Hand-over after the visit to the radio-control brand

They sell parts for model cars, boats and aircraft online. They want a standard-size digital servo with metal gears, priced just above the cheap plastic-geared ones. Plan on 50,000 a year.

**What it has to do**
- 11.5 kg cm (1.13 N m) stalled at 6 V, and 60° in 0.22 s or less.
- Turn 90° each way on standard servo pulses.
- Hold 0.38 N m for long spells.
- No more than 1° of play at the lever when new.
- Survive a proof load of 1.28 N m with the rod in any hole of the levers we supply.

**What it has to fit**
- Tray cut-out 41 × 20.5 mm, with a notch for the lead 8 mm wide and 5 mm deep at the output end. 
- Four tray screws of 2.2 mm on 49 × 10 mm. The output axis is 10.3 mm from the middle of that pattern.
- 31 mm clear below the tray face. The shaft may end 20 mm above it at most.
- Standard 25-tooth output spline, 5.9 mm across, with an M3 lever screw.
- 4.8 to 6 V from the receiver, through a three-pin plug at 2.54 mm pitch. The receiver may be 250 mm away. The power budget is 12.9 W stalled at 6 V.
- 65 g at most without fittings.

**What comes back today**
- Stripped gears. Their returns desk wants to change gears with a screwdriver and no soldering.
- Position sensors broken by customers who turn the lever by hand past its end.
- Parcels with missing or unsuitable fittings. Everything for mounting, and for one or two push rods on levers from 14 to 27 mm, must be in the bag. The servo must survive a drop in a padded envelope.

Engines and rough ground shake the tray. They will sell it as not waterproof.

**Design reasoning**

## What 1.28 N m does to a small gearbox

The proof load sets the strength. A rod in the nearest lever hole, 12.2 mm out, pulls with 1.28 / 0.0122 = 105 N. The last gear, 16.5 mm across its pitch circle, sees 1.28 / 0.00825 = 155 N at its teeth. Speed limits the ratio: 60° in 0.22 s is 45 rpm, so a small motor at about 14,000 rpm can be geared down by about 300 at most.

The cut-out sets the width. With walls of 1.15 mm, a 20 mm body has 17.7 mm inside, enough for a 17 mm motor.

## Folding 252 : 1 into a body 20 mm wide

| Question | Chosen | Alternative | Why it loses |
|---|---|---|---|
| Motor | standing at the end away from the output | lying along the case | can 20 + boss 1.5 + tags 1.4 = 22.9 mm, all the length between end wall and position sensor; no room for a right-angle gear |
| Stages | four | three of 6.3 : 1 | a 57-tooth last wheel fits the width only at module 0.3; √(166 × 113,000 / (π × 3.9 × 0.493)) = 1,760 MPa on its flanks even at the pitch point, over the 1,670 MPa that tempered steel bears |
| Output support | two ball bearings | one, with a plain lower seat | 239 N on a plastic post of 6 × 2.4 mm is 17 MPa while turning; it would wear into play |
| Case | glass-filled nylon | aluminium | doubles about 13 g of case: 55 + 13 = 68 g, over the limit |

Three compound gears turn on two fixed pins. One pin stands over the motor axis and the other between that and the output. The second wheel is a hat that sits over the motor pinion's hood, so two gears share one axis.

## Motor and teeth

The stages are 9:51, 10:50, 10:35 and 13:33, which is 252 : 1. The motor stalls at 8.2 mN m and 2.25 A on its own. Bridge and lead bring that to 2.15 A and 7.8 mN m. At an assumed efficiency of 0.65 the output would give 7.84 × 252 × 0.65 = 1.28 N m; the controller caps the current at 2.1 A, which leaves 1.25 N m. Running at 13,700 rpm, it gives 326°/s.

Teeth grow with torque: module 0.3 in the first two stages, 0.4 and 0.5 in the last two. The last two also have a 25° pressure angle, for thicker roots. Each tooth is thinned by 0.012 mm and the gears run with 0.03 mm on their pins, to keep play small.

The output gear's root stress is 155 / (3.8 × 0.5 × 0.45) = 180 MPa, which brass would bear. Its flanks decide: in brass, hard stalls would mark them and those of the second wheel, at about 1,000 and 1,100 MPa by Hertz's formula. So the second wheel, third wheel and output gear are tempered steel, which costs more to cut. Steel on steel gives less, and the pressure rises. From tooth force, joint stiffness, face and joint radius it is, at the pitch point:

- Output gear: √(171 × 113,000 / (π × 3.8 × 0.985)) = 1,280 MPa.
- Third wheel, with only 2 mm of face against a 10-tooth pinion: √(88.5 × 113,000 / (π × 2 × 0.657)) = 1,560 MPa.
- Second wheel: √(25.4 × 113,000 / (π × 1.2 × 0.428)) = 1,330 MPa.

Steel starts to give, below the surface, at 1.67 times its yield strength. The bar is therefore ordered with a yield of at least 1,000 MPa, which bears 1,670 MPa. The third wheel still goes past that. Where one pair of teeth takes over the whole load, nearer the pinion's root, the joint radius falls to 0.473 mm: √(88.5 × 113,000 / (π × 2 × 0.473)) = 1,830 MPa. This wheel must be case-hardened like its pinion, or get a wider face. The output gear and second wheel stay below 1,500 MPa.

The pinions of the compound gears turn more often than the wheels they drive and are case-hardened.

## A rod that pulls above the bearings

The lever arm's middle is 8.9 mm above the middle of the upper bearing, and the bearings are 8.25 mm apart. Rod and gear forces add in the worst direction:

- Upper: 105 × 17.15 / 8.25 + 171 × 2.2 / 8.25 = 264 N.
- Lower: 105 × 8.9 / 8.25 + 171 × 6.05 / 8.25 = 239 N.

Each 6 × 10 × 2.5 bearing is rated at about 218 N static. The innermost holes exceed that: 218 / 264 = 0.83 above and 218 / 239 = 0.91 below. Handbooks ask for 0.5 when a ball bearing stands still under its peak load and slight dents do no harm, so both can stay. Larger ones would not pass between the stop lugs, which start 5.1 mm from the axis. How smoothly the bearings turn after the proof load is to be tested. From the third hole of the double lever, 18.4 mm out, the loads are 190 N above and 200 N below.

Outer rings are pressed in on the bench and inner rings slide on, so no press force crosses the balls. The hollow plastic post inside the lower bearing sees 239 × 2.7 / 29.5 = 22 MPa in bending at its foot.

Gear, shaft and spline are one piece of tempered steel. At the foot of the spline, with the M3 hole in it, torsion is about 50 MPa and bending about 55 MPa.

## Stops that save the sensor

A potentiometer under the output gear measures the angle through the hollow post. A contactless sensor would not wear, but adds a magnet and a chip to a low-priced product. An acetal clip in the gear grips the sensor's blade without play.

The potentiometer turns 220°. A 2 mm steel pin in the gear meets lugs in the cover at 95° each way, well before its ends. At 1.28 N m, just over the capped stall, the pin presses with 1.28 / 0.0062 = 206 N. The lugs are hollowed to the pin, which spreads this to about 66 MPa.

## Materials and processes at 50,000 a year

The volume pays for moulds. Gears are cut from bar.

| Pieces | Material | Process | What it asks of the shape |
|---|---|---|---|
| Top cover, middle case, bottom cover | PA6-GF30 | injection moulding | draft, walls near 1.1 mm, no undercuts; core and cavity meet at each opening |
| Single and double horn | PA6-GF30 | injection moulding | parting under the arm |
| Drive clip | acetal | injection moulding | open jaws |
| Motor pinion | brass C360 | turned, hobbed | plain bore |
| First wheel | aluminium 7075-T6 | turned, hobbed | flat disc |
| Second wheel, output gear | 42CrMo4 | turned, hobbed; spline milled | bought tempered; access from both ends |
| Third wheel | 42CrMo4 | turned, hobbed | bought tempered; steel or face still to change |
| Three compound pinions | 16MnCr5 | turned, hobbed, hardened | spigot with the same teeth |
| Pin bushes | brass C360 | turned, knurled | short sleeve |
| Strain relief, grommets | NBR | rubber moulding | thick sections |
| Board | FR4 | etched, assembled | notches for bosses and guides |
| Label | PET | die-cut | flat |

Motor, potentiometer, bearings, hardened pins, screws, eyelets and plugs are bought. Both gear pins are ordered to length, 0/−0.1 mm, because they sit between blind seats.

## Lead, tray and bag

The 300 mm ribbon leaves through a rubber block clamped at the lower seam. Two wires run from the motor to a plug under the board, and three to the potentiometer. The latter are 30 mm long and looped, so everything is soldered or plugged in with the board outside the case. The motor's plug and socket take 4 of the 9 mm between board and bottom cover.

Rubber grommets with brass eyelets isolate the tabs from a shaking tray. Two levers cover 12.2 to 30.8 mm. The double one has six holes in each arm, out to 27.7 mm; with five, two rods on opposite arms would reach only 24.6 mm. They travel off the spline, so a dropped parcel cannot lever on the gears.

## Building it and opening it

Potentiometer, motor and wired board go in from below. From above come the first gear, slid in sideways, then the pins, second gear, output gear, third gear and greased meshes. The top cover follows with its bearing and bushes. Four 2 × 32 mm screws pass through bottom and middle into the cover.

For a gear change, the same four screws free both covers and the gears come out in reverse order. The motor pinion is changed together with its motor: the board comes out on its looped wires, the plug is pulled, and the motor slides out below. Pegs and ribs hold it without glue.

## Check against the brief

| Target | Verdict |
|---|---|
| 11.5 kg cm at 6 V | met by calculation, 1.25 N m with the current capped at 2.1 A; efficiency to be tested |
| 60° in 0.22 s | met by calculation, 60 / 326 = 0.18 s unloaded; run-up to be tested |
| 90° each way | met; stops at 95° |
| Hold 0.38 N m | to be tested; about 0.64 A and 1.1 W in the winding |
| Play up to 1° | to be tested; estimate 0.9° |
| Proof load, any hole | missed by calculation at the third wheel, whose flanks see 1,830 MPa and bear 1,670 MPa; its steel or face must change before release. The levers see 105 / (1.5 × 2.1) = 33 MPa in the hole and 1,280 / (2.1 × 11.8² / 6) = 26 MPa in the arm, and moist nylon bears about 100 MPa. The bearings, at 264 and 239 N against 218 N, should survive; their smooth running afterwards is to be tested |
| Cut-out, holes, axis, spline | met with the servo let in from above; body 40.5 × 20 mm, lead block within the notch. But the notch breaks 0.1 mm into the two screw holes beside it, so their hold is to be tested, and the buyer is to be asked for a notch 7.5 mm wide instead of 8 mm; the lead block takes 7.2 mm. Fixed from below, the 1.4 mm gussets on the tabs would touch the tray |
| 31 mm below, 20 mm above | met; 27.7 mm below without grommets, about 19 mm above with them |
| 4.8 to 6 V, plug, reach | met; 300 mm lead |
| 12.9 W | met by calculation if the cap is exact; uncapped, the motor alone would take 6 × 2.15 = 12.9 W, and the controller's 10 mA comes on top. So the controller caps the motor at 2.1 A: 6 × 2.11 = 12.7 W, and still 1.28 × 2.1 / 2.15 = 1.25 N m. The budget allows the motor 12.9 / 6 − 0.01 = 2.14 A, so a cap that strays by more than 2% must be set lower. How closely each board keeps to the cap is to be tested |
| 65 g | met, 55 g |
| Gear change without soldering | met; the motor pinion goes with its motor, which is plugged in and not glued, as a soldered one would keep this gear from the returns desk. Whether the motor buzzes without glue is to be tested |
| Turning by hand past the end | stops bear stall torque, at 66 MPa against the nylon's 100 MPa or so; harder abuse to be tested, and the lugs enlarged if they give |
| Fittings, levers 14 to 27 mm | met; 12.2 to 30.8 mm for one rod, and 12.2 to 24.6 + 3.1 = 27.7 mm for two rods on opposite arms |
| Drop in an envelope, shaking tray | to be tested |
| Low price | not costed; the steel gears, bearings and motor must be priced before moulds are ordered |

There is no clutch. At the capped current, a jammed lever would put 2.1² × 2.67 = 12 W of heat into the motor until the supply is cut. That can burn fingers or start a fire, so the controller drops a stalled motor to the 0.64 A of the long hold, which leaves 1.1 W. The delay before it does so is still to be set by heating tests, and the servo isn't released until it is. With no seals, water and fine dust can enter.

design.py (build123d, millimetres) builds the pieces and their assembly, and ends with product, the parts list, where each made piece names the folder of its shop programs. Part 1 of 2:

FILE: design.py
"""Standard-size digital servo with metal gears, with its horns and fittings lying beside it."""
from collections import namedtuple
from math import acos, atan2, cos, degrees, pi, radians, sin, tan

from build123d import *


# ---- Case ----
body_l, body_w, corner_r = 40.5, 20.0, 1.0  # at the lower seam
bottom_h, middle_h = 5.3, 20.7
draft = 0.5
wall = 1.15
floor_t, deck_t = 1.2, 1.3
edge_r, blend_r = 0.4, 0.15
play = 0.1  # between a guide and what it guides
lead_in, fine_lead_in = 0.3, 0.15  # chamfers that find a seat; the fine one on thin walls and pins
lip_t, lip_h = 0.8, 0.8
rim_h, rim_t, rim_tight = 1.6, 0.9, 0.02  # the deck's rim is a push fit in the top cover, and lines up the seats in both
rim_gap_x = (-9.8, 8.0)  # lets gear 1 slide in
pip_d, pip_h, pip_crush = 0.4, 0.3, 0.04  # crush pips that clamp the board and the motor
tray_lip_x, tray_lip_y = (-2.0, 15.0), (3.0, 5.0)
screw_x, screw_y = 17.8, 7.55
screw_d, screw_l = 2.0, 32.0  # length
screw_head_d, screw_head_h = 3.8, 1.66  # pan head tapping screw
screw_hole_d, screw_pilot_d, screw_pilot_l = 2.2, 1.6, 6.8
boss_d = 2 * screw_d
screw_spots = [(i * screw_x, j * screw_y) for i in (-1, 1) for j in (-1, 1)]
z_seam = screw_head_h + bottom_h  # the servo stands on its screw heads
z_deck = z_seam + middle_h

# ---- Top cover; heights from the deck ----
cover_l, cover_w, cover_t = 40.4, 19.9, 1.1
shoulder_h, step_h, roof_h, pad_h = 9.5, 11.0, 11.3, 11.6
roof_w, roof_x, roof_draft = 18.6, -14.5, 3.0
pad_x, bump_d, step_d = -1.4, 6.6, 13.2
rings = [(13.4, 12.7), (10.6, 13.2)]  # the stepped shaft boss: diameter, height
shaft_hole_d = 6.2
label_x, label_l, label_w, label_r, label_t = -7.95, 10.2, 15.4, 1.0, 0.15
recess_gap, recess_depth = 0.25, 0.3
tab_l, tab_w, tab_t, tab_r = 55.6, 18.8, 2.4, 1.8
mount_x, mount_y, mount_d, mount_slot = 49.0, 10.0, 4.5, 2.9  # standard servo mounting pattern
gusset_t, gusset_h = 1.1, 1.5
ceiling = roof_h - cover_t
travel = 95  # each way from centre to the stops; 90 is commanded
lug_r, lug_t, lug_cradle = (5.1, 9.0), 1.8, 0.4  # stop lugs from the bearing's collar to the wall, hollowed to the pin
buttress_t, buttress_l = 1.4, 2.6  # behind each lug

# ---- Gear train ----
# Four spur stages, 252 : 1, with three compound gears on two pins; the teeth are coarser and stouter towards the output
Teeth = namedtuple("Teeth", "module count shift pressure_angle")
motor_teeth, first_wheel_teeth = Teeth(0.3, 9, 0.4, 20), Teeth(0.3, 51, -0.4, 20)  # the finest hob is module 0.3
first_pinion_teeth, second_wheel_teeth = Teeth(0.3, 10, 0.4, 20), Teeth(0.3, 50, -0.4, 20)
second_pinion_teeth, third_wheel_teeth = Teeth(0.4, 10, 0.2, 25), Teeth(0.4, 35, -0.2, 25)
third_pinion_teeth, output_teeth = Teeth(0.5, 13, 0.2, 25), Teeth(0.5, 33, -0.2, 25)
backlash = 0.012  # comes off each tooth
output_x = 10.3
centre_x = output_x - output_teeth.module * (output_teeth.count + third_pinion_teeth.count) / 2
motor_x = centre_x - motor_teeth.module * (motor_teeth.count + first_wheel_teeth.count) / 2
end_float, head_room = 0.05, 0.1  # axial play under each compound gear, and over each stack of gears
wheel_gap = 0.2  # round a wheel
face_gap = 0.35  # between wheels that pass over each other; their axial play takes 0.2 of it at most
tight, pin_tight, broken = 0.04, 0.02, 0.1  # interference of a pinion, interference of a thin pin or shaft, edge break
pin_d, sliding_d, running_d = 1.5, 1.51, 1.53  # a gear pin, and the reamed bores of its bushes and gears
centre_pin_l, end_pin_l, end_pin_tight = 12.0, 8.0, 0.015  # the end pin is lightly pressed into its plastic peg
bush_d, bush_knurl_d, bush_l, bush_proud = 3.0, 3.03, 1.5, 0.15
motor_shaft_d, motor_pinion_l, motor_pinion_z = 1.5, 2.0, -0.7
motor_pinion_bore = motor_shaft_d - pin_tight
first_face, first_bore = 0.9, 2.7
second_face, second_bore = 1.2, 3.6
drum_d, drum_room_d, drum_web = 9.6, 7.6, 1.85  # gear 2 is a hat over the motor's hood
third_face, third_bore, third_pinion_l = 2.0, 6.5, 4.15
first_z = bush_proud + end_float  # undersides, from the deck
second_z = first_z + first_face + face_gap
third_z = second_z + second_face + face_gap
third_wheel_z = third_z + third_pinion_l
first_pinion_l, second_pinion_l = third_z - end_float - first_z - first_face, face_gap + third_face
drum_h = third_wheel_z - face_gap - second_z
upper_bush_z = third_wheel_z + third_face + head_room  # the cover has a bush for each pin
end_pin_z = upper_bush_z + bush_l - head_room - end_pin_l

# ---- Output gear; heights from the deck ----
bearing = (6.0, 10.0, 2.5)  # MR106, open, above and below: bore, outside, width
lower_bearing_z, upper_bearing_z = second_z, 9.7
# Each outer ring is pressed home on the bench, and each inner ring slides on, so that no press force crosses the balls
recess_d, cover_seat_d = bearing[1] - 0.005, bearing[1] - tight
journal_d, post_d = bearing[0] - 0.01, bearing[0] - 0.02
output_z, output_top = third_z - head_room, third_wheel_z - face_gap  # the toothed rim
skirt_d, hub_d, hub_top = 12.0, 7.0, upper_bearing_z - head_room  # under and over the rim
relief_d, relief_h = 8.0, 0.2  # clears the lower bearing's inner ring
slot_z, slot_l, slot_w, slot_depth = lower_bearing_z + bearing[2] + relief_h, 5.2, 3.6, 3.6  # takes the drive clip
jaw_l, jaw_root_r, jaw_room, jaw_grip = 2.7, 0.4, 0.15, 0.03  # each jaw of the clip: its free length, its root, the room behind it, how far the blade spreads it
stop_pin_d, stop_pin_l, stop_pin_r, stop_pin_depth = 2.0, 5.0, 6.2, 2.5
stop_hole_d = stop_pin_d - pin_tight / 2  # the gear's tempered steel gives little
spline_count, spline_d, spline_root_d, spline_land = 25, 5.9, 5.25, 0.12  # 25T standard servo spline, with vees of 90 deg
spline_z, spline_top, spline_chamfer = 13.2, 17.8, (0.35, 0.55)  # the chamfer: inwards, downwards
journal_top, spline_run_out = upper_bearing_z + bearing[2] - fine_lead_in, 0.9
horn_thread_d, horn_thread_l, tap_drill_d, tap_drill_l = 3.0, 6.0, 2.5, 8.0  # M3

# ---- Motor, potentiometer, board ----
# Heights from the deck
motor_d, motor_l, motor_z = 17.0, 20.0, -2.5
motor_boss_d, motor_boss_h = 6.0, 1.5
motor_tail_d, motor_tail_h, motor_tag_y, motor_tag_h = 5.0, 1.2, 5.5, 1.4
armature_d, armature_l, commutator_d = 10.4, 12.0, 3.5
motor_pad_d, pocket_d, pocket_rib = 9.0, 17.2, (3.0, 6.2)
motor_hole_d, motor_hole_y, motor_peg_h = 1.6, 5.0, 0.8  # two holes in its face take pegs, which bear its torque
motor_rib_t, motor_rib_r = 1.0, (4.5, 8.2)  # two ribs of the bottom cover hold it up
hood_d, hood_h, hood_reach, hood_room_d, hood_room_h, peg_d = 6.6, 2.6, 0.7, 4.2, 1.6, 3.9
peg_h = second_z + drum_h - drum_web - end_float
post_foot_d, post_h, post_bore = 7.0, lower_bearing_z + bearing[2] - head_room, 3.2  # hollow boss that carries the lower bearing
pot_d, pot_h, pot_z = 13.0, 5.0, -2.5  # the deck is this thick under the hollow boss
pot_shaft_d, pot_shaft_l, pot_blade, pot_blade_l, pot_lug = 3.0, 8.45, 1.5, 2.2, 1.6
pot_tag_x, pot_tag_pitch, pot_tag_h = 4.0, 2.5, 2.0
pot_screw_x, pot_screw_l, pot_screw_head_d = 1.5, 5.0, 5.6
pot_nip = 0.15  # the screw boss ends short, so that the head clamps the potentiometer
board_l, board_w, board_t, board_x, board_z, board_notch_r = 18.0, 17.0, 1.0, 9.6, -15.5, 2.5
ledge_xs, ledge_t, ledge_y = (3.0, 11.0), 1.2, 7.5
guide_x, guide_y, guide_d, guide_l = 7.0, 8.7, 2.0, 1.5  # a round rib on each wall runs in a notch of the board, and ends so far beyond it
lead_pads = [(3.6, -2.0), (3.6, 0.0), (3.6, 2.0)]  # on the board: ground, supply, signal
motor_plug_x, motor_plug_l, motor_plug_w, motor_plug_t, motor_plug_pitch = 3.5, 8.0, 7.5, 4.0, 2.5  # under the board; the motor's wires enter at this x
pot_pads = [(7.0, -3.6), (5.2, -4.6), (3.4, -5.6)]  # ground, wiper, 4 V
loop_x, loop_y, loop_z, loop_bend = 7.6, -0.6, -11.7, 2.7  # the potentiometer's wires lie in a loop about this point

# ---- Lead ----
core_d, core_pitch, ribbon_slot = 1.25, 1.27, 1.05  # the rubber grips the lead
notch_w, notch_h = 5.6, 3.2  # for the strain relief
relief_rim, relief_in, relief_out = 0.8, 1.0, 3.6
plug_l, plug_w, plug_t, plug_pitch = 14.2, 7.9, 2.6, 2.54  # standard receiver plug
plug_x, plug_y = 8.0, 18.0
tie_d, tie_l, tie_h = 1.1, 8.4, 5.0
# The middle core of the 300 mm lead, from the strain relief round the hank: x, y, z, heading, roll (0 flat, 90 on edge)
hank = [(28.6, 4.8, 7, 80, 35), (30.5, 15, 3, 76, 90), (36.5, 33, 2, 72, 90), (38.1, 40.2, 2, 100, 100), (34.5, 44.8, 2, 178, 60), (25, 43.7, 2, 197, 50),
        (8, 38.2, 3.1, 183, 90), (-7.8, 39.3, 2, 186, 60), (-17.3, 34.1, 2, 228, 90), (-18.7, 28.8, 2, 275, 120), (-14.9, 25.2, 2, 340, 130),
        (-4, 24.4, 2, 10, 120), (8, 32.6, 3.1, 25, 90), (28, 34.4, 2, 0, 90), (35.9, 38.6, 2, 80, 90), (32.4, 42.6, 2, 180, 60), (25, 41.4, 2, 196, 50),
        (8, 36.6, 3.1, 183, 90), (-9.3, 37.0, 2, 190, 60), (-15.7, 31.8, 2, 240, 100), (-15.6, 28.5, 2, 300, 125), (-10.9, 26.8, 2, 0, 125),
        (-3.1, 27.0, 2, 15, 115), (2.0, 30.5, 2, 85, 65), (-2.9, 35.1, 2, 180, 60), (-10.0, 34.5, 2, 195, 65), (-13.5, 31.0, 2, 265, 115), (-10.6, 28.8, 2, 355, 125),
        (-3, 24.6, 6, 320, 50), (4, 18.6, 2.4, 340, 0)]

# ---- Horns and fittings ----
horn_hub_d, horn_hub_h, horn_arm_t, horn_boss_d = 9.2, 4.8, 2.1, 13.2
horn_ring_d, horn_ring_h = 12.4, 0.8
horn_socket_l, horn_socket_lead = 3.8, 0.5
horn_well_d, horn_well_l, horn_well_chamfer, horn_bore_d = 6.6, 2.6, 0.7, 3.4
horn_tip_d, horn_hole_d, horn_pitch = 9.1, 1.5, 3.1
double_reach, double_root_w, double_first, double_holes = 26.9, 11.8, 12.2, 6
single_reach, single_first, single_holes = 30.0, 15.3, 6
horn_rib_t, horn_rib_y, horn_rib_slope, horn_rib_r = 1.3, 4.45, 3.0, 0.35
double_rib_l, single_rib_l = 9.3, 10.3
grommet_d, grommet_flange, grommet_bore = 6.4, 1.2, 2.8
eyelet_d, eyelet_l, eyelet_flange_d, eyelet_t = 2.8, 4.5, 4.5, 0.2
wood_screw_d, wood_screw_l, wood_screw_head_d = 2.2, 11.4, 4.8
horn_screw_l, horn_screw_head_d, horn_screw_head_h = 6.0, 5.6, 1.4

UP = (Align.CENTER, Align.CENTER, Align.MIN)
DOWN = (Align.CENTER, Align.CENTER, Align.MAX)


# ---- Shared features ----
def upward(z):
    return Plane.XY.offset(z)


def downward(z):
    return Plane((0, 0, z), x_dir=(1, 0, 0), z_dir=(0, 0, -1))


def round_feature(spots, d, wide_z, narrow_z, mode=Mode.ADD, angle=draft):
    """Round bosses or cored holes, d across at narrow_z and opening towards wide_z by the draft angle."""
    length = abs(narrow_z - wide_z)
    for x, y in spots:
        with Locations(Location((x, y, wide_z), (0 if narrow_z > wide_z else 180, 0, 0))):
            if angle:
                Cone(d / 2 + length * tan(radians(angle)), d / 2, length, align=UP, mode=mode)
            else:
                Cylinder(d / 2, length, align=UP, mode=mode)


def seat(x, d, mouth_z, floor_z, lead=lead_in):
    """A short cylindrical seat on the centre line, with a lead-in at its mouth."""
    round_feature([(x, 0)], d, mouth_z, floor_z, Mode.SUBTRACT, angle=0)
    round_feature([(x, 0)], d, mouth_z, mouth_z + (lead if floor_z > mouth_z else -lead), Mode.SUBTRACT, angle=35)


def edges_at(builder, z):
    return builder.edges().filter_by(lambda e: all(abs(e.position_at(t).Z - z) < 1e-4 for t in (0, 0.4, 1)))


def turned(profile):
    """Revolves a closed profile of (radius, height) points about Z."""
    with BuildSketch(Plane.XZ) as section:
        Polygon(*profile, align=None)
    revolve(section.sketch, Axis.Z)


def polar(r, angle):
    return r * cos(angle), r * sin(angle)


def tip_d(teeth):
    return teeth.module * (teeth.count + 2 + 2 * teeth.shift)


def root_d(teeth):
    return teeth.module * (teeth.count - 2.5 + 2 * teeth.shift)


def half_tooth(teeth, r):
    """Half the angle that an involute tooth fills at the radius r."""
    pressure = radians(teeth.pressure_angle)
    roll = acos(min(teeth.module * teeth.count / 2 * cos(pressure) / r, 1))
    thickness = pi / 2 + 2 * teeth.shift * tan(pressure) - backlash / teeth.module
    return thickness / teeth.count + tan(pressure) - pressure - tan(roll) + roll


def cut_teeth(teeth, z_from, z_to):
    """Cuts the gaps of an involute gear; one tooth points along +X."""
    root, out = root_d(teeth) / 2, tip_d(teeth) / 2 + 0.05 * teeth.module
    start = max(root, teeth.module * teeth.count / 2 * cos(radians(teeth.pressure_angle)))
    flank = lambda k, r, side: polar(r, 2 * pi * k / teeth.count + side * half_tooth(teeth, r))
    edges = []
    for k in range(teeth.count):
        for side in (-1, 1):
            edges.append(Edge.make_three_point_arc(*(flank(k, r, side) for r in (start, (start + out) / 2, out))))
            if start > root:
                edges.append(Edge.make_line(flank(k, root, side), flank(k, start, side)))
        edges += [Edge.make_line(flank(k, out, -1), flank(k, out, 1)), Edge.make_line(flank(k, root, 1), flank(k + 1, root, -1))]
    gaps = Face(Wire.make_circle(out + 1), [Wire(edges)])
    extrude(Pos(0, 0, z_from) * gaps, z_to - z_from, dir=(0, 0, 1), mode=Mode.SUBTRACT)


def serration():
    """The corners of the 25T spline, with straight flanks; one tooth points along +X."""
    pitch, tip, corners = 2 * pi / spline_count, spline_d / 2, []
    for k in range(spline_count):
        corners += [polar(tip, k * pitch - spline_land / 2 / tip), polar(tip, k * pitch + spline_land / 2 / tip), polar(spline_root_d / 2, (k + 0.5) * pitch)]
    return corners


def roof_outline(plane, x_from, width):
    """Square at x_from, round about the output axis."""
    with BuildSketch(plane) as outline:
        with Locations((x_from, 0)):
            Rectangle(output_x - x_from, width, align=(Align.MIN, Align.CENTER))
        with Locations((output_x, 0)):
            Circle(width / 2)
        fillet(outline.vertices().group_by(Axis.X)[0], 0.5)
    return outline.sketch


# ---- Case ----
def make_top_cover():
    with BuildPart() as cover:
        # Skirt
        with BuildSketch():
            RectangleRounded(cover_l, cover_w, corner_r)
        extrude(amount=shoulder_h, taper=draft)
        fillet(edges_at(cover, shoulder_h), edge_r)

        # Gear roof, with the label pad and the half-round over the centre pin standing a little higher
        with BuildPart() as roof:
            extrude(roof_outline(upward(shoulder_h), pad_x - 2, roof_w), roof_h - shoulder_h, taper=roof_draft)
            fillet(edges_at(roof, roof_h), 0.3)
        with BuildPart() as pad:
            with BuildSketch(upward(shoulder_h)), Locations(((roof_x + pad_x) / 2, 0)):
                RectangleRounded(pad_x - roof_x, roof_w, 0.5)
            extrude(amount=pad_h - shoulder_h, taper=roof_draft)
            fillet(edges_at(pad, pad_h), 0.25)
        for x, d, height in [(centre_x, bump_d, pad_h), (motor_x, step_d, step_h), *[(output_x, *ring) for ring in rings]]:
            with BuildPart() as step:
                round_feature([(x, 0)], d, shoulder_h, height, angle=1)
                fillet(edges_at(step, height), 0.2)
        for z in (shoulder_h, rings[0][1]):
            step_face = cover.faces().filter_by(Plane.XY).sort_by_distance((output_x, 0, z)).filter_by_position(Axis.Z, z - 0.01, z + 0.01)[0]
            fillet(step_face.inner_wires()[0].edges(), blend_r)
        fillet(edges_at(cover, roof_h).filter_by(lambda e: e.is_closed), blend_r)
        with BuildSketch(downward(pad_h)), Locations((label_x, 0)):
            RectangleRounded(label_l + 2 * recess_gap, label_w + 2 * recess_gap, 0.4)
        extrude(amount=recess_depth, mode=Mode.SUBTRACT)

        # Mounting tabs with their slotted holes and gussets
        with BuildPart() as tabs:
            with BuildSketch():
                RectangleRounded(tab_l, tab_w, tab_r)
            extrude(amount=tab_t, taper=1)
            with BuildSketch(downward(tab_t)):
                with GridLocations(mount_x, mount_y, 2, 2):
                    Circle(mount_d / 2)
                with GridLocations(tab_l, mount_y, 2, 2):
                    Rectangle(tab_l - mount_x, mount_slot)
            extrude(amount=tab_t, taper=draft, mode=Mode.SUBTRACT)
            chamfer(edges_at(tabs, tab_t), 0.12)
        with BuildSketch(Plane.XZ):
            root, tip = cover_l / 2 - 0.2, tab_l / 2 - 0.3
            Polygon((-tip, tab_t), (tip, tab_t), (root, tab_t + gusset_h), (-root, tab_t + gusset_h), align=None)
        extrude(amount=gusset_t / 2, both=True)

        # Gear room, less the screw bosses, pin seats, bearing collar and stop lugs
        with BuildPart(mode=Mode.SUBTRACT):
            with BuildSketch():
                RectangleRounded(cover_l - 2 * cover_t, cover_w - 2 * cover_t, 0.5)
            extrude(amount=shoulder_h - cover_t, taper=draft)
            extrude(roof_outline(upward(shoulder_h - cover_t), roof_x + cover_t, roof_w - 2 * cover_t), roof_h - shoulder_h, taper=roof_draft)
            round_feature([(motor_x, 0)], step_d - 2 * cover_t, shoulder_h - cover_t, step_h - cover_t, angle=1)
            round_feature(screw_spots, boss_d, ceiling, 0, Mode.SUBTRACT)
            lug_z = output_top + face_gap
            round_feature([(output_x, 0)], tip_d(output_teeth) + 2 * wheel_gap, 0, lug_z)
            round_feature([(centre_x, 0), (motor_x, 0)], bush_d + 2, ceiling, upper_bush_z + bush_proud, Mode.SUBTRACT)
            for side in (-1, 1):
                lug_y = stop_pin_d / 2 - lug_cradle
                with BuildSketch(upward(lug_z)), Locations(Location((output_x, 0), side * travel)):
                    with Locations((sum(lug_r) / 2, side * (lug_y + lug_t / 2))):
                        Rectangle(lug_r[1] - lug_r[0], lug_t)
                    with Locations((stop_pin_r, side * (lug_y + lug_t + buttress_l / 2))):
                        Rectangle(buttress_t, buttress_l)
                    with Locations((stop_pin_r, 0)):
                        Circle(stop_pin_d / 2, mode=Mode.SUBTRACT)
                extrude(amount=ceiling - lug_z, mode=Mode.SUBTRACT)
            round_feature([(output_x, 0)], bearing[1] + 2, ceiling, upper_bearing_z, Mode.SUBTRACT)
        bearing_top = upper_bearing_z + bearing[2]
        seat(output_x, cover_seat_d, upper_bearing_z, bearing_top)  # MR106 bearing
        round_feature([(output_x, 0)], bearing[1] - 1.6, bearing_top, bearing_top + 0.15, Mode.SUBTRACT, angle=0)
        round_feature([(output_x, 0)], shaft_hole_d, bearing_top, rings[-1][1], Mode.SUBTRACT)
        for x in (centre_x, motor_x):
            seat(x, bush_d, upper_bush_z + bush_proud, upper_bush_z + bush_l, fine_lead_in)
        round_feature(screw_spots, screw_pilot_d, 0, screw_pilot_l, Mode.SUBTRACT)
    return cover.part


def make_middle_case():
    # The origin is the middle of the deck
    pot_back = pot_z - pot_h
    with BuildPart() as case:
        with BuildSketch(upward(-middle_h)):
            RectangleRounded(body_l, body_w, corner_r)
        extrude(amount=middle_h, taper=draft)

        # Room for motor and board, less the screw bosses, the ribs of the motor pocket and the board's ledges and guides
        with BuildPart(mode=Mode.SUBTRACT):
            with BuildSketch(upward(-middle_h)):
                RectangleRounded(body_l - 2 * wall, body_w - 2 * wall, 0.5)
            extrude(amount=middle_h - deck_t, taper=draft)
            round_feature(screw_spots, boss_d, -deck_t, -middle_h, Mode.SUBTRACT)
            with BuildSketch(downward(-deck_t)), Locations((motor_x + sum(pocket_rib) / 2, 0)), GridLocations(0, body_w - 4, 1, 2):
                Rectangle(pocket_rib[1] - pocket_rib[0] + 0.4, 6)
            extrude(amount=middle_h - deck_t, taper=draft, mode=Mode.SUBTRACT)
            round_feature([(motor_x, 0)], pocket_d, -middle_h, -deck_t)
            with BuildSketch(downward(-deck_t)), Locations([(x, side * (ledge_y + 0.85)) for x in ledge_xs for side in (-1, 1)]):
                Rectangle(ledge_t + 0.2, 2)
            extrude(amount=-deck_t - board_z - board_t, taper=draft, mode=Mode.SUBTRACT)
            guides, guide_z = [(guide_x, side * guide_y) for side in (-1, 1)], board_z - guide_l
            round_feature(guides, guide_d, -deck_t, guide_z, Mode.SUBTRACT)
            round_feature(guides, guide_d / 2, guide_z, guide_z - guide_d / 4, Mode.SUBTRACT, angle=45)

        # Under the deck: motor pad with its pegs, boss of the centre pin, potentiometer pocket with its notch and screw boss
        round_feature([(motor_x, 0)], motor_pad_d, -deck_t, motor_z)
        pegs = [(motor_x, side * motor_hole_y) for side in (-1, 1)]
        round_feature(pegs, motor_hole_d + 0.8, -deck_t, motor_z)
        round_feature(pegs, motor_hole_d - 2 * play, motor_z, motor_z - motor_peg_h, angle=5)
        chamfer(edges_at(case, motor_z - motor_peg_h), lead_in)
        round_feature([(centre_x, 0)], bush_d + 2.2, -deck_t, motor_z)
        round_feature([(output_x, 0)], pot_d + 2.2, -deck_t, pot_back + 0.5)
        round_feature([(pot_screw_x, 0)], boss_d + 0.1, -deck_t, pot_back + pot_nip)
        round_feature([(output_x, 0)], pot_d + play, pot_back, pot_z, Mode.SUBTRACT)
        with BuildSketch(upward(pot_back)), Locations((output_x + pot_d / 2 + 0.3, 0)):
            Rectangle(2, pot_lug + 2 * play)
        extrude(amount=pot_h, taper=draft, mode=Mode.SUBTRACT)
        round_feature([(pot_screw_x, 0)], screw_pilot_d, pot_back, pot_back + pot_screw_l + 0.6, Mode.SUBTRACT)

        # On the deck: hollow post for the lower bearing; its foot is flat on the side where gear 1 slides past
        with BuildSketch():
            with Locations((output_x, 0)):
                Circle(post_foot_d / 2)
            split(bisect_by=Plane.YZ.offset(output_x - bearing[0] / 2), keep=Keep.TOP)
        extrude(amount=lower_bearing_z)
        round_feature([(output_x, 0)], post_d, lower_bearing_z, post_h, angle=0)  # MR106 bearing
        chamfer(edges_at(case, post_h), lead_in)
        round_feature([(output_x, 0)], post_bore, pot_z, post_h, Mode.SUBTRACT)
        round_feature([(output_x, 0)], post_bore, pot_z, pot_z + 2 * lead_in, Mode.SUBTRACT, angle=35)

        # Hood over the motor pinion, open towards gear 1, with the peg for the end pin; seats of motor, pin and bush
        with BuildSketch():
            with Locations((motor_x, 0)):
                Circle(hood_d / 2)
            split(bisect_by=Plane.YZ.offset(motor_x + hood_reach), keep=Keep.BOTTOM)
        extrude(amount=hood_h, taper=1)
        round_feature([(motor_x, 0)], peg_d, hood_room_h, peg_h)
        round_feature([(motor_x, 0)], hood_room_d, motor_z, hood_room_h, Mode.SUBTRACT)
        seat(motor_x, motor_boss_d + 0.04, motor_z, motor_z + motor_boss_h + 0.1)
        seat(motor_x, pin_d - end_pin_tight, peg_h, end_pin_z)
        seat(centre_x, bush_d, 0, bush_proud - bush_l, fine_lead_in)

        # Rim that locates the top cover, open at the cover's screw bosses and for gear 1
        with BuildPart() as rim:
            rim_l, rim_w = cover_l - 2 * (cover_t - rim_tight), cover_w - 2 * (cover_t - rim_tight)
            with BuildSketch():
                Rectangle(rim_l, rim_w)
            extrude(amount=rim_h, taper=draft)
            chamfer(edges_at(rim, rim_h), lead_in)
            with BuildSketch(downward(rim_h)):
                Rectangle(rim_l - 2 * rim_t, rim_w - 2 * rim_t)
                with Locations(screw_spots):
                    Rectangle(boss_d + 2 * lead_in, boss_d + 2 * lead_in)
                with Locations((sum(rim_gap_x) / 2, 0)):
                    Rectangle(rim_gap_x[1] - rim_gap_x[0], body_w)
            extrude(amount=rim_h, mode=Mode.SUBTRACT)

        # Screw holes, and the notch for the strain relief
        round_feature(screw_spots, screw_hole_d, 0, -middle_h, Mode.SUBTRACT)
        with BuildSketch(upward(-middle_h)), Locations(((body_l - wall) / 2, 0)):
            Rectangle(2 * wall, notch_w)
        extrude(amount=notch_h, taper=draft, mode=Mode.SUBTRACT)
    return case.part


def make_bottom_cover():
    # The origin is the middle of the rim
    depth = bottom_h - floor_t
    inner_l, inner_w = body_l - 2 * (wall + play), body_w - 2 * (wall + play)
    with BuildPart() as tray:
        with BuildSketch(downward(0)):
            RectangleRounded(body_l, body_w, corner_r)
        extrude(amount=bottom_h, taper=1)
        fillet(edges_at(tray, -bottom_h), edge_r)
        with BuildPart(mode=Mode.SUBTRACT):
            with BuildSketch(downward(0)):
                RectangleRounded(body_l - 2 * wall, body_w - 2 * wall, 0.5)
            extrude(amount=depth, taper=1)
            round_feature(screw_spots, boss_d, -depth, 0, Mode.SUBTRACT)

        # Lips that enter the middle case, each standing on a thickening of the wall
        for plane, grown, height in ((upward(-depth), 2 * play, depth), (upward(0), 0, lip_h)):
            with BuildSketch(plane):
                with Locations((sum(tray_lip_x) / 2, 0)), GridLocations(0, inner_w - lip_t + grown, 1, 2):
                    Rectangle(tray_lip_x[1] - tray_lip_x[0] + grown, lip_t + 2 * grown)
                with Locations((-(inner_l - lip_t + grown) / 2, 0)), GridLocations(0, sum(tray_lip_y) + 0.6, 1, 2):
                    Rectangle(lip_t + 2 * grown, tray_lip_y[1] - tray_lip_y[0] + grown)
            extrude(amount=height, taper=draft)

        # Posts that clamp the board on its ledges, and ribs that hold the motor up, each with a crush pip
        post_y = (ledge_y - 0.1 + inner_w / 2) / 2
        posts = [(x, side * post_y) for x in ledge_xs for side in (-1, 1)]
        ribs = [(motor_x + side * sum(motor_rib_r) / 2, 0) for side in (-1, 1)]
        for spots, size, top in ((posts, (ledge_t + 0.4, inner_w / 2 - ledge_y + 0.1), middle_h + board_z + pip_crush),
                                 (ribs, (motor_rib_r[1] - motor_rib_r[0], motor_rib_t), middle_h + motor_z - motor_l + pip_crush)):
            with BuildSketch(upward(-depth)), Locations(spots):
                Rectangle(*size)
            extrude(amount=depth + top - pip_h, taper=draft)
            round_feature(spots, pip_d, top - pip_h, top, angle=30)
        round_feature(screw_spots, screw_hole_d, 0, -bottom_h, Mode.SUBTRACT)
    return tray.part


def make_label():
    with BuildPart() as label:
        with BuildSketch():
            RectangleRounded(label_l, label_w, label_r)
        extrude(amount=label_t)
    return label.part


def make_strain_relief():
    # Along +X from the inside of the end wall, about the lead
    width, height = notch_w + 2 * relief_rim, notch_h + 2 * relief_rim
    with BuildPart() as relief:
        with BuildSketch(Plane.YZ.offset(-relief_in)):
            RectangleRounded(width, height, 0.6)
        extrude(amount=relief_in - 0.05)
        with BuildSketch(Plane.YZ.offset(-0.05)):
            Rectangle(notch_w, notch_h)
        extrude(amount=wall + 0.05)
        with BuildSketch(Plane.YZ.offset(wall)):
            RectangleRounded(width, height, 1.0)
        extrude(amount=relief_out, taper=8)
        with BuildSketch(Plane.YZ.offset(-relief_in)):
            SlotCenterToCenter(2 * core_pitch, ribbon_slot)
        extrude(amount=relief_in + wall + relief_out, mode=Mode.SUBTRACT)
    return relief.part


# ---- Gears ----
def ring_profile(bore, outside, height, lead=lead_in, edge=broken):
    """The bore has its lead-in at the top."""
    r, out, c = bore / 2, outside / 2, edge
    return [(r, 0), (out - c, 0), (out, c), (out, height - c), (out - c, height), (r + lead, height), (r, height - lead)]


def sleeve_profile(bore, outside, height, edge):
    """The bore has a fine lead-in at both ends."""
    return [(bore / 2, fine_lead_in), (bore / 2 + fine_lead_in, 0), *ring_profile(bore, outside, height, fine_lead_in, edge)[1:]]


def pinion_profile(teeth, wheel_bore, spigot_l, length, lead=lead_in):
    """The spigot keeps stubs of the teeth, which bite into the wheel's plain bore."""
    r, spigot, out, top, c = running_d / 2, (wheel_bore + tight) / 2, tip_d(teeth) / 2, spigot_l + length, broken
    return [(r, lead), (r + lead, 0), (spigot - lead / 2, 0), (spigot, lead), (spigot, spigot_l), (out, spigot_l), (out, top - c), (out - c, top),
            (r + lead, top), (r, top - lead)]


def make_motor_pinion():
    with BuildPart() as pinion:
        turned(sleeve_profile(motor_pinion_bore, tip_d(motor_teeth), motor_pinion_l, broken))
        cut_teeth(motor_teeth, 0, motor_pinion_l)
    return pinion.part


def make_first_wheel():
    with BuildPart() as wheel:
        turned(ring_profile(first_bore, tip_d(first_wheel_teeth), first_face, fine_lead_in))
        cut_teeth(first_wheel_teeth, 0, first_face)
    return wheel.part


def make_first_pinion():
    with BuildPart() as pinion:
        turned(pinion_profile(first_pinion_teeth, first_bore, first_face, first_pinion_l, fine_lead_in))
        cut_teeth(first_pinion_teeth, 0, first_face + first_pinion_l)
    return pinion.part


def make_second_wheel():
    out, room, drum, r, c = tip_d(second_wheel_teeth) / 2, drum_room_d / 2, drum_d / 2, second_bore / 2, broken
    with BuildPart() as wheel:
        turned([(room, 0), (out - c, 0), (out, c), (out, second_face - c), (out - c, second_face), (drum, second_face), (drum, drum_h - 3 * c),
                (drum - 3 * c, drum_h), (r + lead_in, drum_h), (r, drum_h - lead_in), (r, drum_h - drum_web), (room, drum_h - drum_web)])
        cut_teeth(second_wheel_teeth, 0, second_face)
    return wheel.part


def make_second_pinion():
    with BuildPart() as pinion:
        turned(pinion_profile(second_pinion_teeth, second_bore, drum_web, second_pinion_l))
        cut_teeth(second_pinion_teeth, 0, drum_web + second_pinion_l)
    return pinion.part


def make_third_wheel():
    with BuildPart() as wheel:
        turned(ring_profile(third_bore, tip_d(third_wheel_teeth), third_face))
        cut_teeth(third_wheel_teeth, 0, third_face)
    return wheel.part


def make_third_pinion():
    with BuildPart() as pinion:
        turned(pinion_profile(third_pinion_teeth, third_bore, third_face, third_pinion_l))
        cut_teeth(third_pinion_teeth, 0, third_face + third_pinion_l)
    return pinion.part


def make_pin_bush():
    with BuildPart() as bush:
        turned(sleeve_profile(sliding_d, bush_knurl_d, bush_l, fine_lead_in))
    return bush.part


def make_output_gear():
    # The origin is on the deck
    out, skirt, recess, journal, spline, c = tip_d(output_teeth) / 2, skirt_d / 2, recess_d / 2, journal_d / 2, spline_d / 2, 2 * broken
    low, recess_top, (inwards, downwards) = lower_bearing_z, lower_bearing_z + bearing[2], spline_chamfer
    with BuildPart() as gear:
        turned([(0, slot_z), (relief_d / 2, slot_z), (relief_d / 2, recess_top), (recess, recess_top), (recess, low + lead_in), (recess + lead_in, low),
                (skirt - c, low), (skirt, low + c), (skirt, output_z), (out - c, output_z), (out, output_z + c), (out, output_top - c), (out - c, output_top),
                (hub_d / 2, output_top), (hub_d / 2, hub_top), (journal, hub_top), (journal, journal_top), (spline, journal_top + lead_in),
                (spline, spline_top - downwards), (spline - inwards, spline_top), (0, spline_top)])
        # Tapped hole for the horn screw
        round_feature([(0, 0)], horn_thread_d, spline_top, spline_top - horn_thread_l, Mode.SUBTRACT, angle=0)
        round_feature([(0, 0)], tap_drill_d, spline_top, spline_top - tap_drill_l, Mode.SUBTRACT, angle=0)
        round_feature([(0, 0)], horn_thread_d, spline_top, spline_top - fine_lead_in, Mode.SUBTRACT, angle=45)
        # Slot for the drive clip, hole for the stop pin
        with BuildSketch(upward(slot_z)):
            SlotOverall(slot_l, slot_w)
        extrude(amount=slot_depth, mode=Mode.SUBTRACT)
        seat(stop_pin_r, stop_hole_d, output_top, output_top - stop_pin_depth, fine_lead_in)
        # The vees of the spline run out inside the cover
        with BuildPart(mode=Mode.SUBTRACT):
            turned([(0, spline_z), (spline_root_d / 2, spline_z), (spline + c, spline_z - spline_run_out * (1 + c / (spline - spline_root_d / 2))), (spline + c, spline_top), (0, spline_top)])
            with BuildSketch():
                Polygon(*serration(), align=None)
            extrude(amount=spline_top, mode=Mode.SUBTRACT)
        cut_teeth(output_teeth, output_z, output_top)
    return gear.part


def make_drive_clip():
    """Pressed into the output gear. Its two springy jaws grip the potentiometer's blade without play, and give if it stands off the axis."""
    with BuildPart() as clip:
        with BuildSketch(upward(jaw_l)):
            SlotOverall(slot_l + tight, slot_w + tight)
        extrude(amount=slot_depth - jaw_l)
        chamfer(edges_at(clip, slot_depth), lead_in)
        with BuildSketch():
            SlotOverall(slot_l - 2 * jaw_room, slot_w - 2 * jaw_room)
        extrude(amount=jaw_l)
        with BuildSketch(Plane.YZ) as gap:
            half = pot_blade / 2 - jaw_grip
            Polygon((-half - lead_in, 0), (half + lead_in, 0), (half, lead_in), (half, jaw_l), (-half, jaw_l), (-half, lead_in), align=None)
            fillet(gap.vertices().group_by(Axis.Y)[-1], jaw_root_r)
        extrude(amount=slot_l, both=True, mode=Mode.SUBTRACT)
    return clip.part


def make_control_board():
    # The bare board, notched round two screw bosses and two guides
    with BuildPart() as board:
        with BuildSketch():
            Rectangle(board_l, board_w)
            with Locations([(screw_x - board_x, side * screw_y) for side in (-1, 1)]):
                Circle(board_notch_r, mode=Mode.SUBTRACT)
            with Locations([(guide_x - board_x, side * guide_y) for side in (-1, 1)]):
                Circle(guide_d / 2 + play, mode=Mode.SUBTRACT)
        extrude(amount=board_t)
    return board.part


# ---- Horns ----
def horn(outline, first_hole, holes, rib_l, sides):
    """A horn standing on its hub: arm, ribbed ring, screw well and the socket for the 25T spline."""
    arm_top = horn_hub_h + horn_arm_t
    top = arm_top + horn_ring_h
    with BuildPart() as part:
        extrude(outline.moved(Pos(0, 0, horn_hub_h)), horn_arm_t, dir=(0, 0, 1), taper=1)
        round_feature([(0, 0)], horn_hub_d, horn_hub_h, 0)
        with BuildPart() as ring:
            round_feature([(0, 0)], horn_ring_d, arm_top, top, angle=5)
            fillet(edges_at(ring, top), 0.5)
        # Three ribs with rounded backs, which run out into the arm
        with BuildPart() as ribs:
            knee, nose, foot = rib_l - horn_rib_slope, rib_l + horn_rib_slope, arm_top - horn_ring_h
            for y in (-horn_rib_y, 0, horn_rib_y):
                with BuildSketch(Plane.XZ.offset(y)) as side_view:
                    tail = [(-knee, top), (-nose, foot)] if -1 in sides else [(0, top), (0, foot)]
                    Polygon((nose, foot), (knee, top), *tail, align=None)
                    fillet(side_view.vertices().group_by(Axis.Y)[-1].filter_by(lambda v: abs(v.X) > 1), 2 * horn_rib_slope)
                extrude(amount=horn_rib_t / 2, both=True)
            fillet(ribs.edges().filter_by(lambda e: e.bounding_box().size.Y < 0.01 < e.bounding_box().size.X and e.center().Z > foot + 0.01), horn_rib_r)
            split(bisect_by=upward(arm_top))
        round_feature([(side * (first_hole + k * horn_pitch), 0) for side in sides for k in range(holes)], horn_hole_d, arm_top, horn_hub_h, Mode.SUBTRACT, angle=0)
        seat(0, horn_well_d, top, top - horn_well_l)
        round_feature([(0, 0)], horn_well_d, top, top - horn_well_chamfer, Mode.SUBTRACT, angle=45)
        seat(0, horn_bore_d, top - horn_well_l, horn_socket_l, fine_lead_in)
        # The socket has the spline's own outline and no draft: a push fit without play
        with BuildSketch():
            Polygon(*serration(), align=None)
        extrude(amount=horn_socket_l, mode=Mode.SUBTRACT)
        round_feature([(0, 0)], spline_root_d - broken, 0, horn_socket_lead, Mode.SUBTRACT, angle=45)
    return part.part


def arm_outline(root_d, reach, sides):
    """A round boss, and arms that taper from root_d to a round tip."""
    lean = acos((root_d - horn_tip_d) / 2 / reach)
    with BuildSketch() as outline:
        Circle(horn_boss_d / 2)
        for side in sides:
            (x0, y0), (x1, y1) = polar(root_d / 2, lean), polar(horn_tip_d / 2, lean)
            Polygon(*[(side * x0, -y0), (side * (reach + x1), -y1), (side * (reach + x1), y1), (side * x0, y0)][::side], align=None)
            with Locations((side * reach, 0)):
                Circle(horn_tip_d / 2)
    return outline.sketch


def make_double_horn():
    return horn(arm_outline(double_root_w, double_reach, (-1, 1)), double_first, double_holes, double_rib_l, (-1, 1))


def make_single_horn():
    return horn(arm_outline(horn_boss_d, single_reach, (1,)), single_first, single_holes, single_rib_l, (1,))


def make_grommet():
    """Its waist fills a mounting hole, and its flanges lie on both faces of the tab."""
    with BuildPart() as grommet:
        Cylinder(grommet_d / 2, tab_t + 2 * grommet_flange)
        with BuildPart(mode=Mode.SUBTRACT):
            Cylinder(grommet_d, tab_t)
            Cylinder(mount_d / 2, tab_t, mode=Mode.SUBTRACT)
        rims = grommet.edges().filter_by(GeomType.CIRCLE).group_by(SortBy.RADIUS)[-1].sort_by(Axis.Z)
        fillet([rims[0], rims[3]], 0.75)
        fillet(grommet.edges().filter_by(GeomType.CIRCLE).group_by(SortBy.RADIUS)[-1].sort_by(Axis.Z)[1:3], 0.3)
        Hole(grommet_bore / 2)
    return grommet.part


# ---- Bought parts ----
def make_motor():
    # Can with its bearing bosses, two face holes and two solder tags, from its front face
    with BuildPart() as motor:
        Cylinder(motor_d / 2, motor_l, align=DOWN)
        fillet(edges_at(motor, 0), 0.6)
        Cylinder(motor_boss_d / 2, motor_boss_h, align=UP)
        with Locations((0, 0, -motor_l)):
            Cylinder(motor_tail_d / 2, motor_tail_h, align=DOWN)
            with GridLocations(0, 2 * motor_tag_y, 1, 2):
                Box(0.3, 1.5, motor_tag_h, align=DOWN)
        round_feature([(0, 0)], motor_shaft_d + 0.06, motor_boss_h, -motor_l, Mode.SUBTRACT, angle=0)
        round_feature([(0, 0)], armature_d + 0.6, -1, 1 - motor_l, Mode.SUBTRACT, angle=0)
        round_feature([(0, side * motor_hole_y) for side in (-1, 1)], motor_hole_d, 0, -1.5, Mode.SUBTRACT, angle=0)
    return motor.part


def make_motor_rotor():
    # Shaft, wound armature and commutator
    with BuildPart() as rotor:
        round_feature([(0, 0)], armature_d, -2, -2 - armature_l, angle=0)
        round_feature([(0, 0)], commutator_d, -1 - end_float, 1 + end_float - motor_l, angle=0)
        round_feature([(0, 0)], motor_shaft_d, end_float - motor_l, motor_pinion_z + motor_pinion_l - motor_z, angle=0)
    return rotor.part


def make_potentiometer():
    # Body with its locating lug and three tags, from its front face
    with BuildPart() as pot:
        Cylinder(pot_d / 2, pot_h, align=DOWN)
        with Locations((pot_d / 2, 0)):
            Box(2, pot_lug, 2, align=DOWN)
        with Locations((pot_tag_x, 0, -pot_h)), GridLocations(0, pot_tag_pitch, 1, 3):
            Box(0.3, 1.2, pot_tag_h, align=DOWN)
        Cylinder(pot_shaft_d / 2 + 0.03, pot_h - 1, align=DOWN, mode=Mode.SUBTRACT)
    return pot.part


def make_potentiometer_shaft():
    # It ends in a blade with bevelled edges
    with BuildPart() as shaft:
        round_feature([(0, 0)], pot_shaft_d, 1 + end_float - pot_h, pot_shaft_l, angle=0)
        with Locations((0, 0, pot_shaft_l)), GridLocations(0, pot_blade + pot_shaft_d, 1, 2):
            Box(pot_shaft_d, pot_shaft_d, pot_blade_l, align=DOWN, mode=Mode.SUBTRACT)
        chamfer(edges_at(shaft, pot_shaft_l), lead_in)
    return shaft.part


def make_bearing_ring(outer):
    bore, outside, width = bearing
    between = bore + 0.3 * (outside - bore)
    with BuildPart() as ring:
        turned(sleeve_profile(between + 0.2, outside, width, broken) if outer else sleeve_profile(bore, between, width, broken))
    return ring.part


def make_pin(d, length):
    with BuildPart() as pin:
        Cylinder(d / 2, length, align=UP)
        chamfer(pin.edges().filter_by(GeomType.CIRCLE), d / 10)
    return pin.part


def make_screw(d, length, head_d, head_h, point, washer_d=0):
    """A cross-recessed pan head screw; the origin lies under the head."""
    with BuildPart() as screw:
        Cylinder(head_d / 2, head_h, align=UP)
        fillet(edges_at(screw, head_h), 0.45 * head_h)
        if washer_d:
            Cylinder(washer_d / 2, 0.45, align=UP)
        turned([(0, 0), (0, -length), (0.1 * d if point else 0.4 * d, -length), (d / 2, (0.8 if point else 0.1) * d - length), (d / 2, 0)])
        for plane in (Plane.XZ, Plane.YZ):
            with BuildSketch(plane):
                Polygon((-0.2 * d, 0.3 * head_h), (0.2 * d, 0.3 * head_h), (0.5 * d, head_h), (-0.5 * d, head_h), align=None)
            extrude(amount=0.12 * d, both=True, mode=Mode.SUBTRACT)
    return screw.part


def make_eyelet():
    """The origin lies under the flange, and the tube points to -Z."""
    out, r = eyelet_d / 2, eyelet_d / 2 - eyelet_t
    with BuildPart() as eyelet:
        with BuildSketch(Plane.XZ) as section:
            Polygon((r, -eyelet_l), (out, -eyelet_l), (out, 0), (eyelet_flange_d / 2, 0), (eyelet_flange_d / 2, eyelet_t), (r, eyelet_t), align=None)
            fillet(section.vertices().sort_by_distance((out, 0))[0], 0.3)
            fillet(section.vertices().sort_by_distance((r, eyelet_t))[0], 0.3 + eyelet_t)
        revolve(axis=Axis.Z)
    return eyelet.part


def make_plug():
    # Three sockets, keyed by two bevels, with the lead entering at x = 0
    with BuildPart() as plug:
        Box(plug_l, plug_w, plug_t, align=(Align.MIN, Align.CENTER, Align.MIN))
        chamfer(plug.edges().filter_by(Axis.X).group_by(Axis.Z)[-1], 0.6)
        for x, size, depth in ((0, 1.6, 2), (plug_l - 7, 0.9, 7)):
            with BuildSketch(Plane.YZ.offset(x)), Locations((0, plug_t / 2)), GridLocations(plug_pitch, 0, 3, 1):
                Rectangle(size, size)
            extrude(amount=depth, mode=Mode.SUBTRACT)
        with Locations((plug_l - 4, 0, plug_t)), GridLocations(0, plug_pitch, 1, 3):
            Box(2.5, 1.4, 0.5, align=DOWN, mode=Mode.SUBTRACT)
    return plug.part


def make_motor_plug():
    # Plug and board socket in one, hanging from the board, with the wires entering at x = 0
    with BuildPart() as plug:
        Box(motor_plug_l, motor_plug_w, motor_plug_t, align=(Align.MIN, Align.CENTER, Align.MAX))
        with BuildSketch(Plane.YZ), Locations((0, -motor_plug_t / 2)), GridLocations(motor_plug_pitch, 0, 2, 1):
            Rectangle(1.6, 1.6)
        extrude(amount=2, mode=Mode.SUBTRACT)
    return plug.part


def make_twist_tie():
    """Two turns round the hank."""
    with BuildPart() as tie:
        for x in (-0.4 * tie_d, 0.4 * tie_d):
            with BuildSketch(Plane.YZ.offset(x)) as turn:
                RectangleRounded(tie_l, tie_h, 1.8)
            path = turn.sketch.wire()
            add(Solid.sweep(Face(Wire.make_circle(tie_d / 2, Plane(path @ 0, z_dir=path % 0))), path))
    return tie.part


# ---- Placing ----
def on_deck(x, z, turn=0):
    return Location((x, 0, z_deck + z), (0, 0, turn))


def on_floor(piece, x, y, heading=0, tilt=0):
    """A loose piece, tipped about its Y axis, turned to the heading and lowered to the floor."""
    pose = Rot(0, 0, heading) * Rot(0, tilt, 0)
    return Pos(x, y, -(pose * piece).bounding_box().min.Z) * pose * piece


def lying(head_d, shank_d, length):
    """The tilt at which a headed piece lies on its rim and its tip, with the tip towards the heading."""
    return degrees(atan2((head_d - shank_d) / 2, length)) - 90


def lead_core(k):
    """The way of one core (-1 ground, 0 supply, 1 signal), from its pad through the strain relief and the hank to the plug."""
    z, (pad_x, pad_y) = z_seam + notch_h / 2, lead_pads[k + 1]
    way = [((board_x + pad_x, pad_y, z_deck + board_z), (0, 0, -1))]
    way += [((body_l / 2 - wall + x, k * core_pitch, z), (1, 0, 0)) for x in (-relief_in - 0.5, wall + relief_out)]
    for x, y, z, heading, roll in hank:
        side, up = polar(k * core_pitch, radians(roll))
        dx, dy = polar(1, radians(heading))
        way.append(((x - side * dy, y + side * dx, z + up), (dx, dy, 0)))
    return way + [((plug_x + 1, plug_y + k * plug_pitch, plug_t / 2), (1, 0, 0))]


def motor_wire(k):
    """From a tag of the motor, along the floor and up into its plug."""
    side, z = 2 * k - 1, z_deck + motor_z - motor_l - 1
    return [((motor_x, side * motor_tag_y, z), (1, 0, 0)), ((motor_plug_x - 6.5, side * 4.5, z), (1, -0.3 * side, 0)),
            ((motor_plug_x + 0.5, side * motor_plug_pitch / 2, z_deck + board_z - motor_plug_t / 2), (1, 0, 0))]

def pot_wire(k):
    """From a tag of the potentiometer, round a loop over the board and down into its pad: 30 mm, so that the board comes out of the case on it."""
    (pad_x, pad_y), tag_x, tag_y, z = pot_pads[k], output_x + pot_tag_x, (k - 1) * pot_tag_pitch, z_deck + loop_z
    r = loop_y - pad_y
    return [((tag_x, tag_y, z + loop_bend), (0, 0, -1)), ((tag_x - loop_bend + 0.3, (tag_y + loop_y + r) / 2 - 0.3, z), (-0.7, 0.7 - 0.15 * k, 0)),
            ((loop_x, loop_y + r, z), (-1, 0, 0)), ((loop_x - r, loop_y, z), (0, -1, 0)), ((loop_x, pad_y, z), (1, 0, 0)),
            ((board_x + pad_x - loop_bend, pad_y, z), (1, 0, 0)), ((board_x + pad_x, pad_y, z_deck + board_z + board_t), (0, 0, -1))]


if __name__ == "__main__":
    bush, grommet, eyelet = make_pin_bush(), make_grommet(), make_eyelet()
    inner_ring, outer_ring = make_bearing_ring(False), make_bearing_ring(True)
    case_screw = make_screw(screw_d, screw_l, screw_head_d, screw_head_h, True)
    wood_screw = make_screw(wood_screw_d, wood_screw_l, 3.6, 1.4, True, wood_screw_head_d)
    horn_screw = make_screw(horn_thread_d, horn_screw_l, horn_screw_head_d, horn_screw_head_h, False)
    wood_screw_tilt = lying(wood_screw_head_d, wood_screw_d, wood_screw_l - 0.8 * wood_screw_d)
    eyelet_tilt = lying(eyelet_flange_d, eyelet_d, eyelet_l)
    single_tilt = degrees(atan2(horn_hub_h, single_reach + (horn_tip_d - horn_hub_d) / 2))
    assembly = Compound(children=[
        on_deck(0, 0) * make_middle_case(),  # Middle case-1
        on_deck(0, 0) * make_top_cover(),  # Top cover-1
        Pos(0, 0, z_seam) * make_bottom_cover(),  # Bottom cover-1
        on_deck(label_x, pad_h - recess_depth) * make_label(),  # Label-1
        *[Location((x, y, screw_head_h), (180, 0, 0)) * case_screw for x, y in screw_spots],  # Case screw
        on_deck(motor_x, motor_z) * make_motor(),  # Motor-1
        on_deck(motor_x, motor_z) * make_motor_rotor(),  # Motor rotor-1
        on_deck(motor_x, motor_pinion_z) * make_motor_pinion(),  # Motor pinion-1
        on_deck(centre_x, first_z) * make_first_wheel(),  # First wheel-1
        on_deck(centre_x, first_z, 180 / first_pinion_teeth.count) * make_first_pinion(),  # First pinion-1
        on_deck(motor_x, second_z) * make_second_wheel(),  # Second wheel-1
        on_deck(motor_x, second_z + drum_h - drum_web) * make_second_pinion(),  # Second pinion-1
        on_deck(centre_x, third_wheel_z + third_face) * Rot(180, 0, 0) * make_third_wheel(),  # Third wheel-1
        on_deck(centre_x, third_wheel_z + third_face) * Rot(180, 0, 0) * make_third_pinion(),  # Third pinion-1
        on_deck(output_x, 0) * make_output_gear(),  # Output gear-1
        on_deck(output_x, slot_z) * make_drive_clip(),  # Drive clip-1
        on_deck(output_x + stop_pin_r, output_top - stop_pin_depth) * make_pin(stop_pin_d, stop_pin_l),  # Stop pin-1
        *[on_deck(x, z) * bush for x, z in ((centre_x, bush_proud - bush_l), (centre_x, upper_bush_z), (motor_x, upper_bush_z))],  # Pin bush
        on_deck(centre_x, bush_proud - bush_l) * make_pin(pin_d, centre_pin_l),  # Centre pin-1
        on_deck(motor_x, end_pin_z) * make_pin(pin_d, end_pin_l),  # End pin-1
        on_deck(output_x, upper_bearing_z) * inner_ring,  # Upper bearing inner ring-1
        on_deck(output_x, upper_bearing_z) * outer_ring,  # Upper bearing outer ring-1
        on_deck(output_x, lower_bearing_z) * inner_ring,  # Lower bearing inner ring-1
        on_deck(output_x, lower_bearing_z) * outer_ring,  # Lower bearing outer ring-1
        on_deck(output_x, pot_z) * make_potentiometer(),  # Potentiometer-1
        on_deck(output_x, pot_z) * make_potentiometer_shaft(),  # Potentiometer shaft-1
        on_deck(pot_screw_x, pot_z - pot_h) * Rot(180, 0, 0) * make_screw(screw_d, pot_screw_l, 3.4, 1.3, False, pot_screw_head_d),  # Potentiometer screw-1
        on_deck(board_x, board_z) * make_control_board(),  # Control board-1
        on_deck(motor_plug_x, board_z) * make_motor_plug(),  # Motor plug-1
        Pos(body_l / 2 - wall, 0, z_seam + notch_h / 2) * make_strain_relief(),  # Strain relief-1
        on_floor(make_plug(), plug_x, plug_y),  # Plug-1
        on_floor(make_twist_tie(), 8, 35.4),  # Twist tie-1
        on_floor(make_double_horn(), -10.8, -21.3, -14.8),  # Double horn-1
        on_floor(make_single_horn(), -15.3, -43.3, 141.6, single_tilt),  # Single horn-1
        on_floor(horn_screw, 12.1, -54.9, 184, lying(horn_screw_head_d, horn_thread_d, horn_screw_l - 0.3)),  # Horn screw-1
        *[on_floor(grommet, *pose) for pose in [(18.7, -37.5, 36, 90), (8.2, -36.9), (-3.3, -49.1, 38, 90), (-22.2, -49.9, 0, 90)]],  # Grommet
        *[on_floor(eyelet, *pose) for pose in [(3.3, -54.6, -88, eyelet_tilt), (-17.0, -50.6), (-17.3, -66.6, 123, eyelet_tilt), (-22.5, -17.6, -15, eyelet_tilt)]],  # Eyelet
        *[on_floor(wood_screw, *pose, wood_screw_tilt) for pose in [(5.7, -43.1, 147), (15.0, -32.3, 178), (0.2, -28.6, 8), (-1.0, -23.6, -5)]],  # Mounting screw
    ])

    def made(folder, material, finish):
        return {"folder": folder, "material": material, "finish": finish}

    def bought(name, material, finish, grams, **more):
        return {"bought": name, "material": material, "finish": finish, "grams": grams, **more}

    def thread(d, pitch, length):
        return [{"male": True, "d": d, "pitch": pitch, "from": [0, 0, 0], "to": [0, 0, -length]}]

    def hinge(name, x, z, **more):
        return {"name": name, "type": "hinge", "on": "case", "moves": name, "at": [x, 0, z_deck + z], "axis": [0, 0, 1], **more}

    def mesh(follows, drive, pinion, wheel, between):
        return {"follows": follows, "drive": drive, "ratio": -wheel.count / pinion.count, "between": between}

    def put(copies, way=(0, 0, 1), travel=20):
        return {"put": copies if isinstance(copies, list) else [copies], "from": list(way), "travel": travel}

    def cable(d, finish, way):
        return {"d": d, "finish": finish, "through": [["case", [round(v, 2) for v in point], [round(v, 3) for v in heading]] for point, heading in way]}

    def copies(name, count=4):
        return [f"{name}-{k + 1}" for k in range(count)]

    below = (0, 0, -1)
    motor_name = "brushed DC motor 17 x 20, 6 V, 14000 rpm, 8.2 mN m and 2.25 A stalled"
    pot_name = "servo potentiometer 5 kOhm, 13 mm, 220 deg"
    bearing_name = "open ball bearing MR106 6x10x2.5, greased"
    upper_rings = ["Upper bearing inner ring-1", "Upper bearing outer ring-1"]
    lower_rings = ["Lower bearing inner ring-1", "Lower bearing outer ring-1"]
    fittings = ["Twist tie-1", "Double horn-1", "Single horn-1", "Horn screw-1", *copies("Grommet"), *copies("Eyelet"), *copies("Mounting screw")]

    product = {
        "name": "Standard-size digital servo with metal gears, 11.5 kg cm",
        "yearly": 50000,
        "pieces": {
            "Top cover": made("top_cover", "PA6-GF30", "black plastic"),
            "Middle case": made("middle_case", "PA6-GF30", "black plastic"),
            "Bottom cover": made("bottom_cover", "PA6-GF30", "black plastic"),
            "Label": made("label", "PET", "#2a2a2e plastic"),
            "Strain relief": made("strain_relief", "rubber NBR", "black rubber"),
            "Motor pinion": made("motor_pinion", "brass C360", "brass"),
            "First wheel": made("first_wheel", "aluminium 7075-T6", "aluminium"),
            "First pinion": made("first_pinion", "case-hardening steel 16MnCr5", "steel"),
            "Second wheel": made("second_wheel", "alloy steel 42CrMo4", "steel"),
            "Second pinion": made("second_pinion", "case-hardening steel 16MnCr5", "steel"),
            "Third wheel": made("third_wheel", "alloy steel 42CrMo4", "steel"),
            "Third pinion": made("third_pinion", "case-hardening steel 16MnCr5", "steel"),
            "Output gear": made("output_gear", "alloy steel 42CrMo4", "steel"),
            "Drive clip": made("drive_clip", "acetal (POM)", "black plastic"),
            "Pin bush": made("pin_bush", "brass C360", "brass"),
            "Control board": made("control_board", "FR4", "green"),
            "Double horn": made("double_horn", "PA6-GF30", "black plastic"),
            "Single horn": made("single_horn", "PA6-GF30", "black plastic"),
            "Grommet": made("grommet", "rubber NBR", "black rubber"),
            "Case screw": {"bought": "TAPPING 2x32", "finish": "nickel"},
            "Stop pin": bought("hardened and ground dowel pin ISO 8734 2 x 5", "bearing steel 100Cr6", "steel", 0.12),
            "Centre pin": bought("hardened and ground dowel pin 1.5 m6 x 12, length 0/-0.1", "bearing steel 100Cr6", "steel", 0.17),
            "End pin": bought("hardened and ground dowel pin 1.5 m6 x 8, length 0/-0.1", "bearing steel 100Cr6", "steel", 0.11),
            "Motor": bought(motor_name, "steel", "zinc steel", 12.5),
            "Motor rotor": bought(motor_name, "steel", "steel", 5),
            "Potentiometer": bought(pot_name, "PBT-GF30", "dark green plastic", 1.3),
            "Potentiometer shaft": bought(pot_name, "brass", "brass", 0.7),
            "Upper bearing inner ring": bought(bearing_name, "bearing steel 100Cr6", "steel", 0.2),
            "Upper bearing outer ring": bought(bearing_name, "bearing steel 100Cr6", "steel", 0.35),
            "Lower bearing inner ring": bought(bearing_name, "bearing steel 100Cr6", "steel", 0.2),
            "Lower bearing outer ring": bought(bearing_name, "bearing steel 100Cr6", "steel", 0.35),
            "Potentiometer screw": bought("washer head screw for plastics 2 x 5", "steel", "nickel", 0.2, threads=thread(screw_d, -0.8, pot_screw_l)),
            "Plug": bought("3-pin receiver plug with crimp sockets, 2.54 mm pitch, 6 V DC, 3 A", "PA6", "black plastic", 0.5),
            "Motor plug": bought("2-pin plug with crimp sockets and side-entry board socket, 2.5 mm pitch, 3 A", "PA6", "white plastic", 0.3),
            "Twist tie": bought("plastic-coated twist tie", "PVC", "black plastic", 0.1),
            "Horn screw": bought("cross-recessed binding head screw M3 x 6", "steel", "blackened steel", 0.6, threads=thread(horn_thread_d, 0.5, horn_screw_l)),
            "Eyelet": bought("brass eyelet 2.8 x 0.2 x 4.5", "brass C260", "brass", 0.1),
            "Mounting screw": bought(f"washer head tapping screw {wood_screw_d} x {wood_screw_l}", "steel", "nickel", 0.4, threads=thread(wood_screw_d, -0.8, wood_screw_l)),
        },
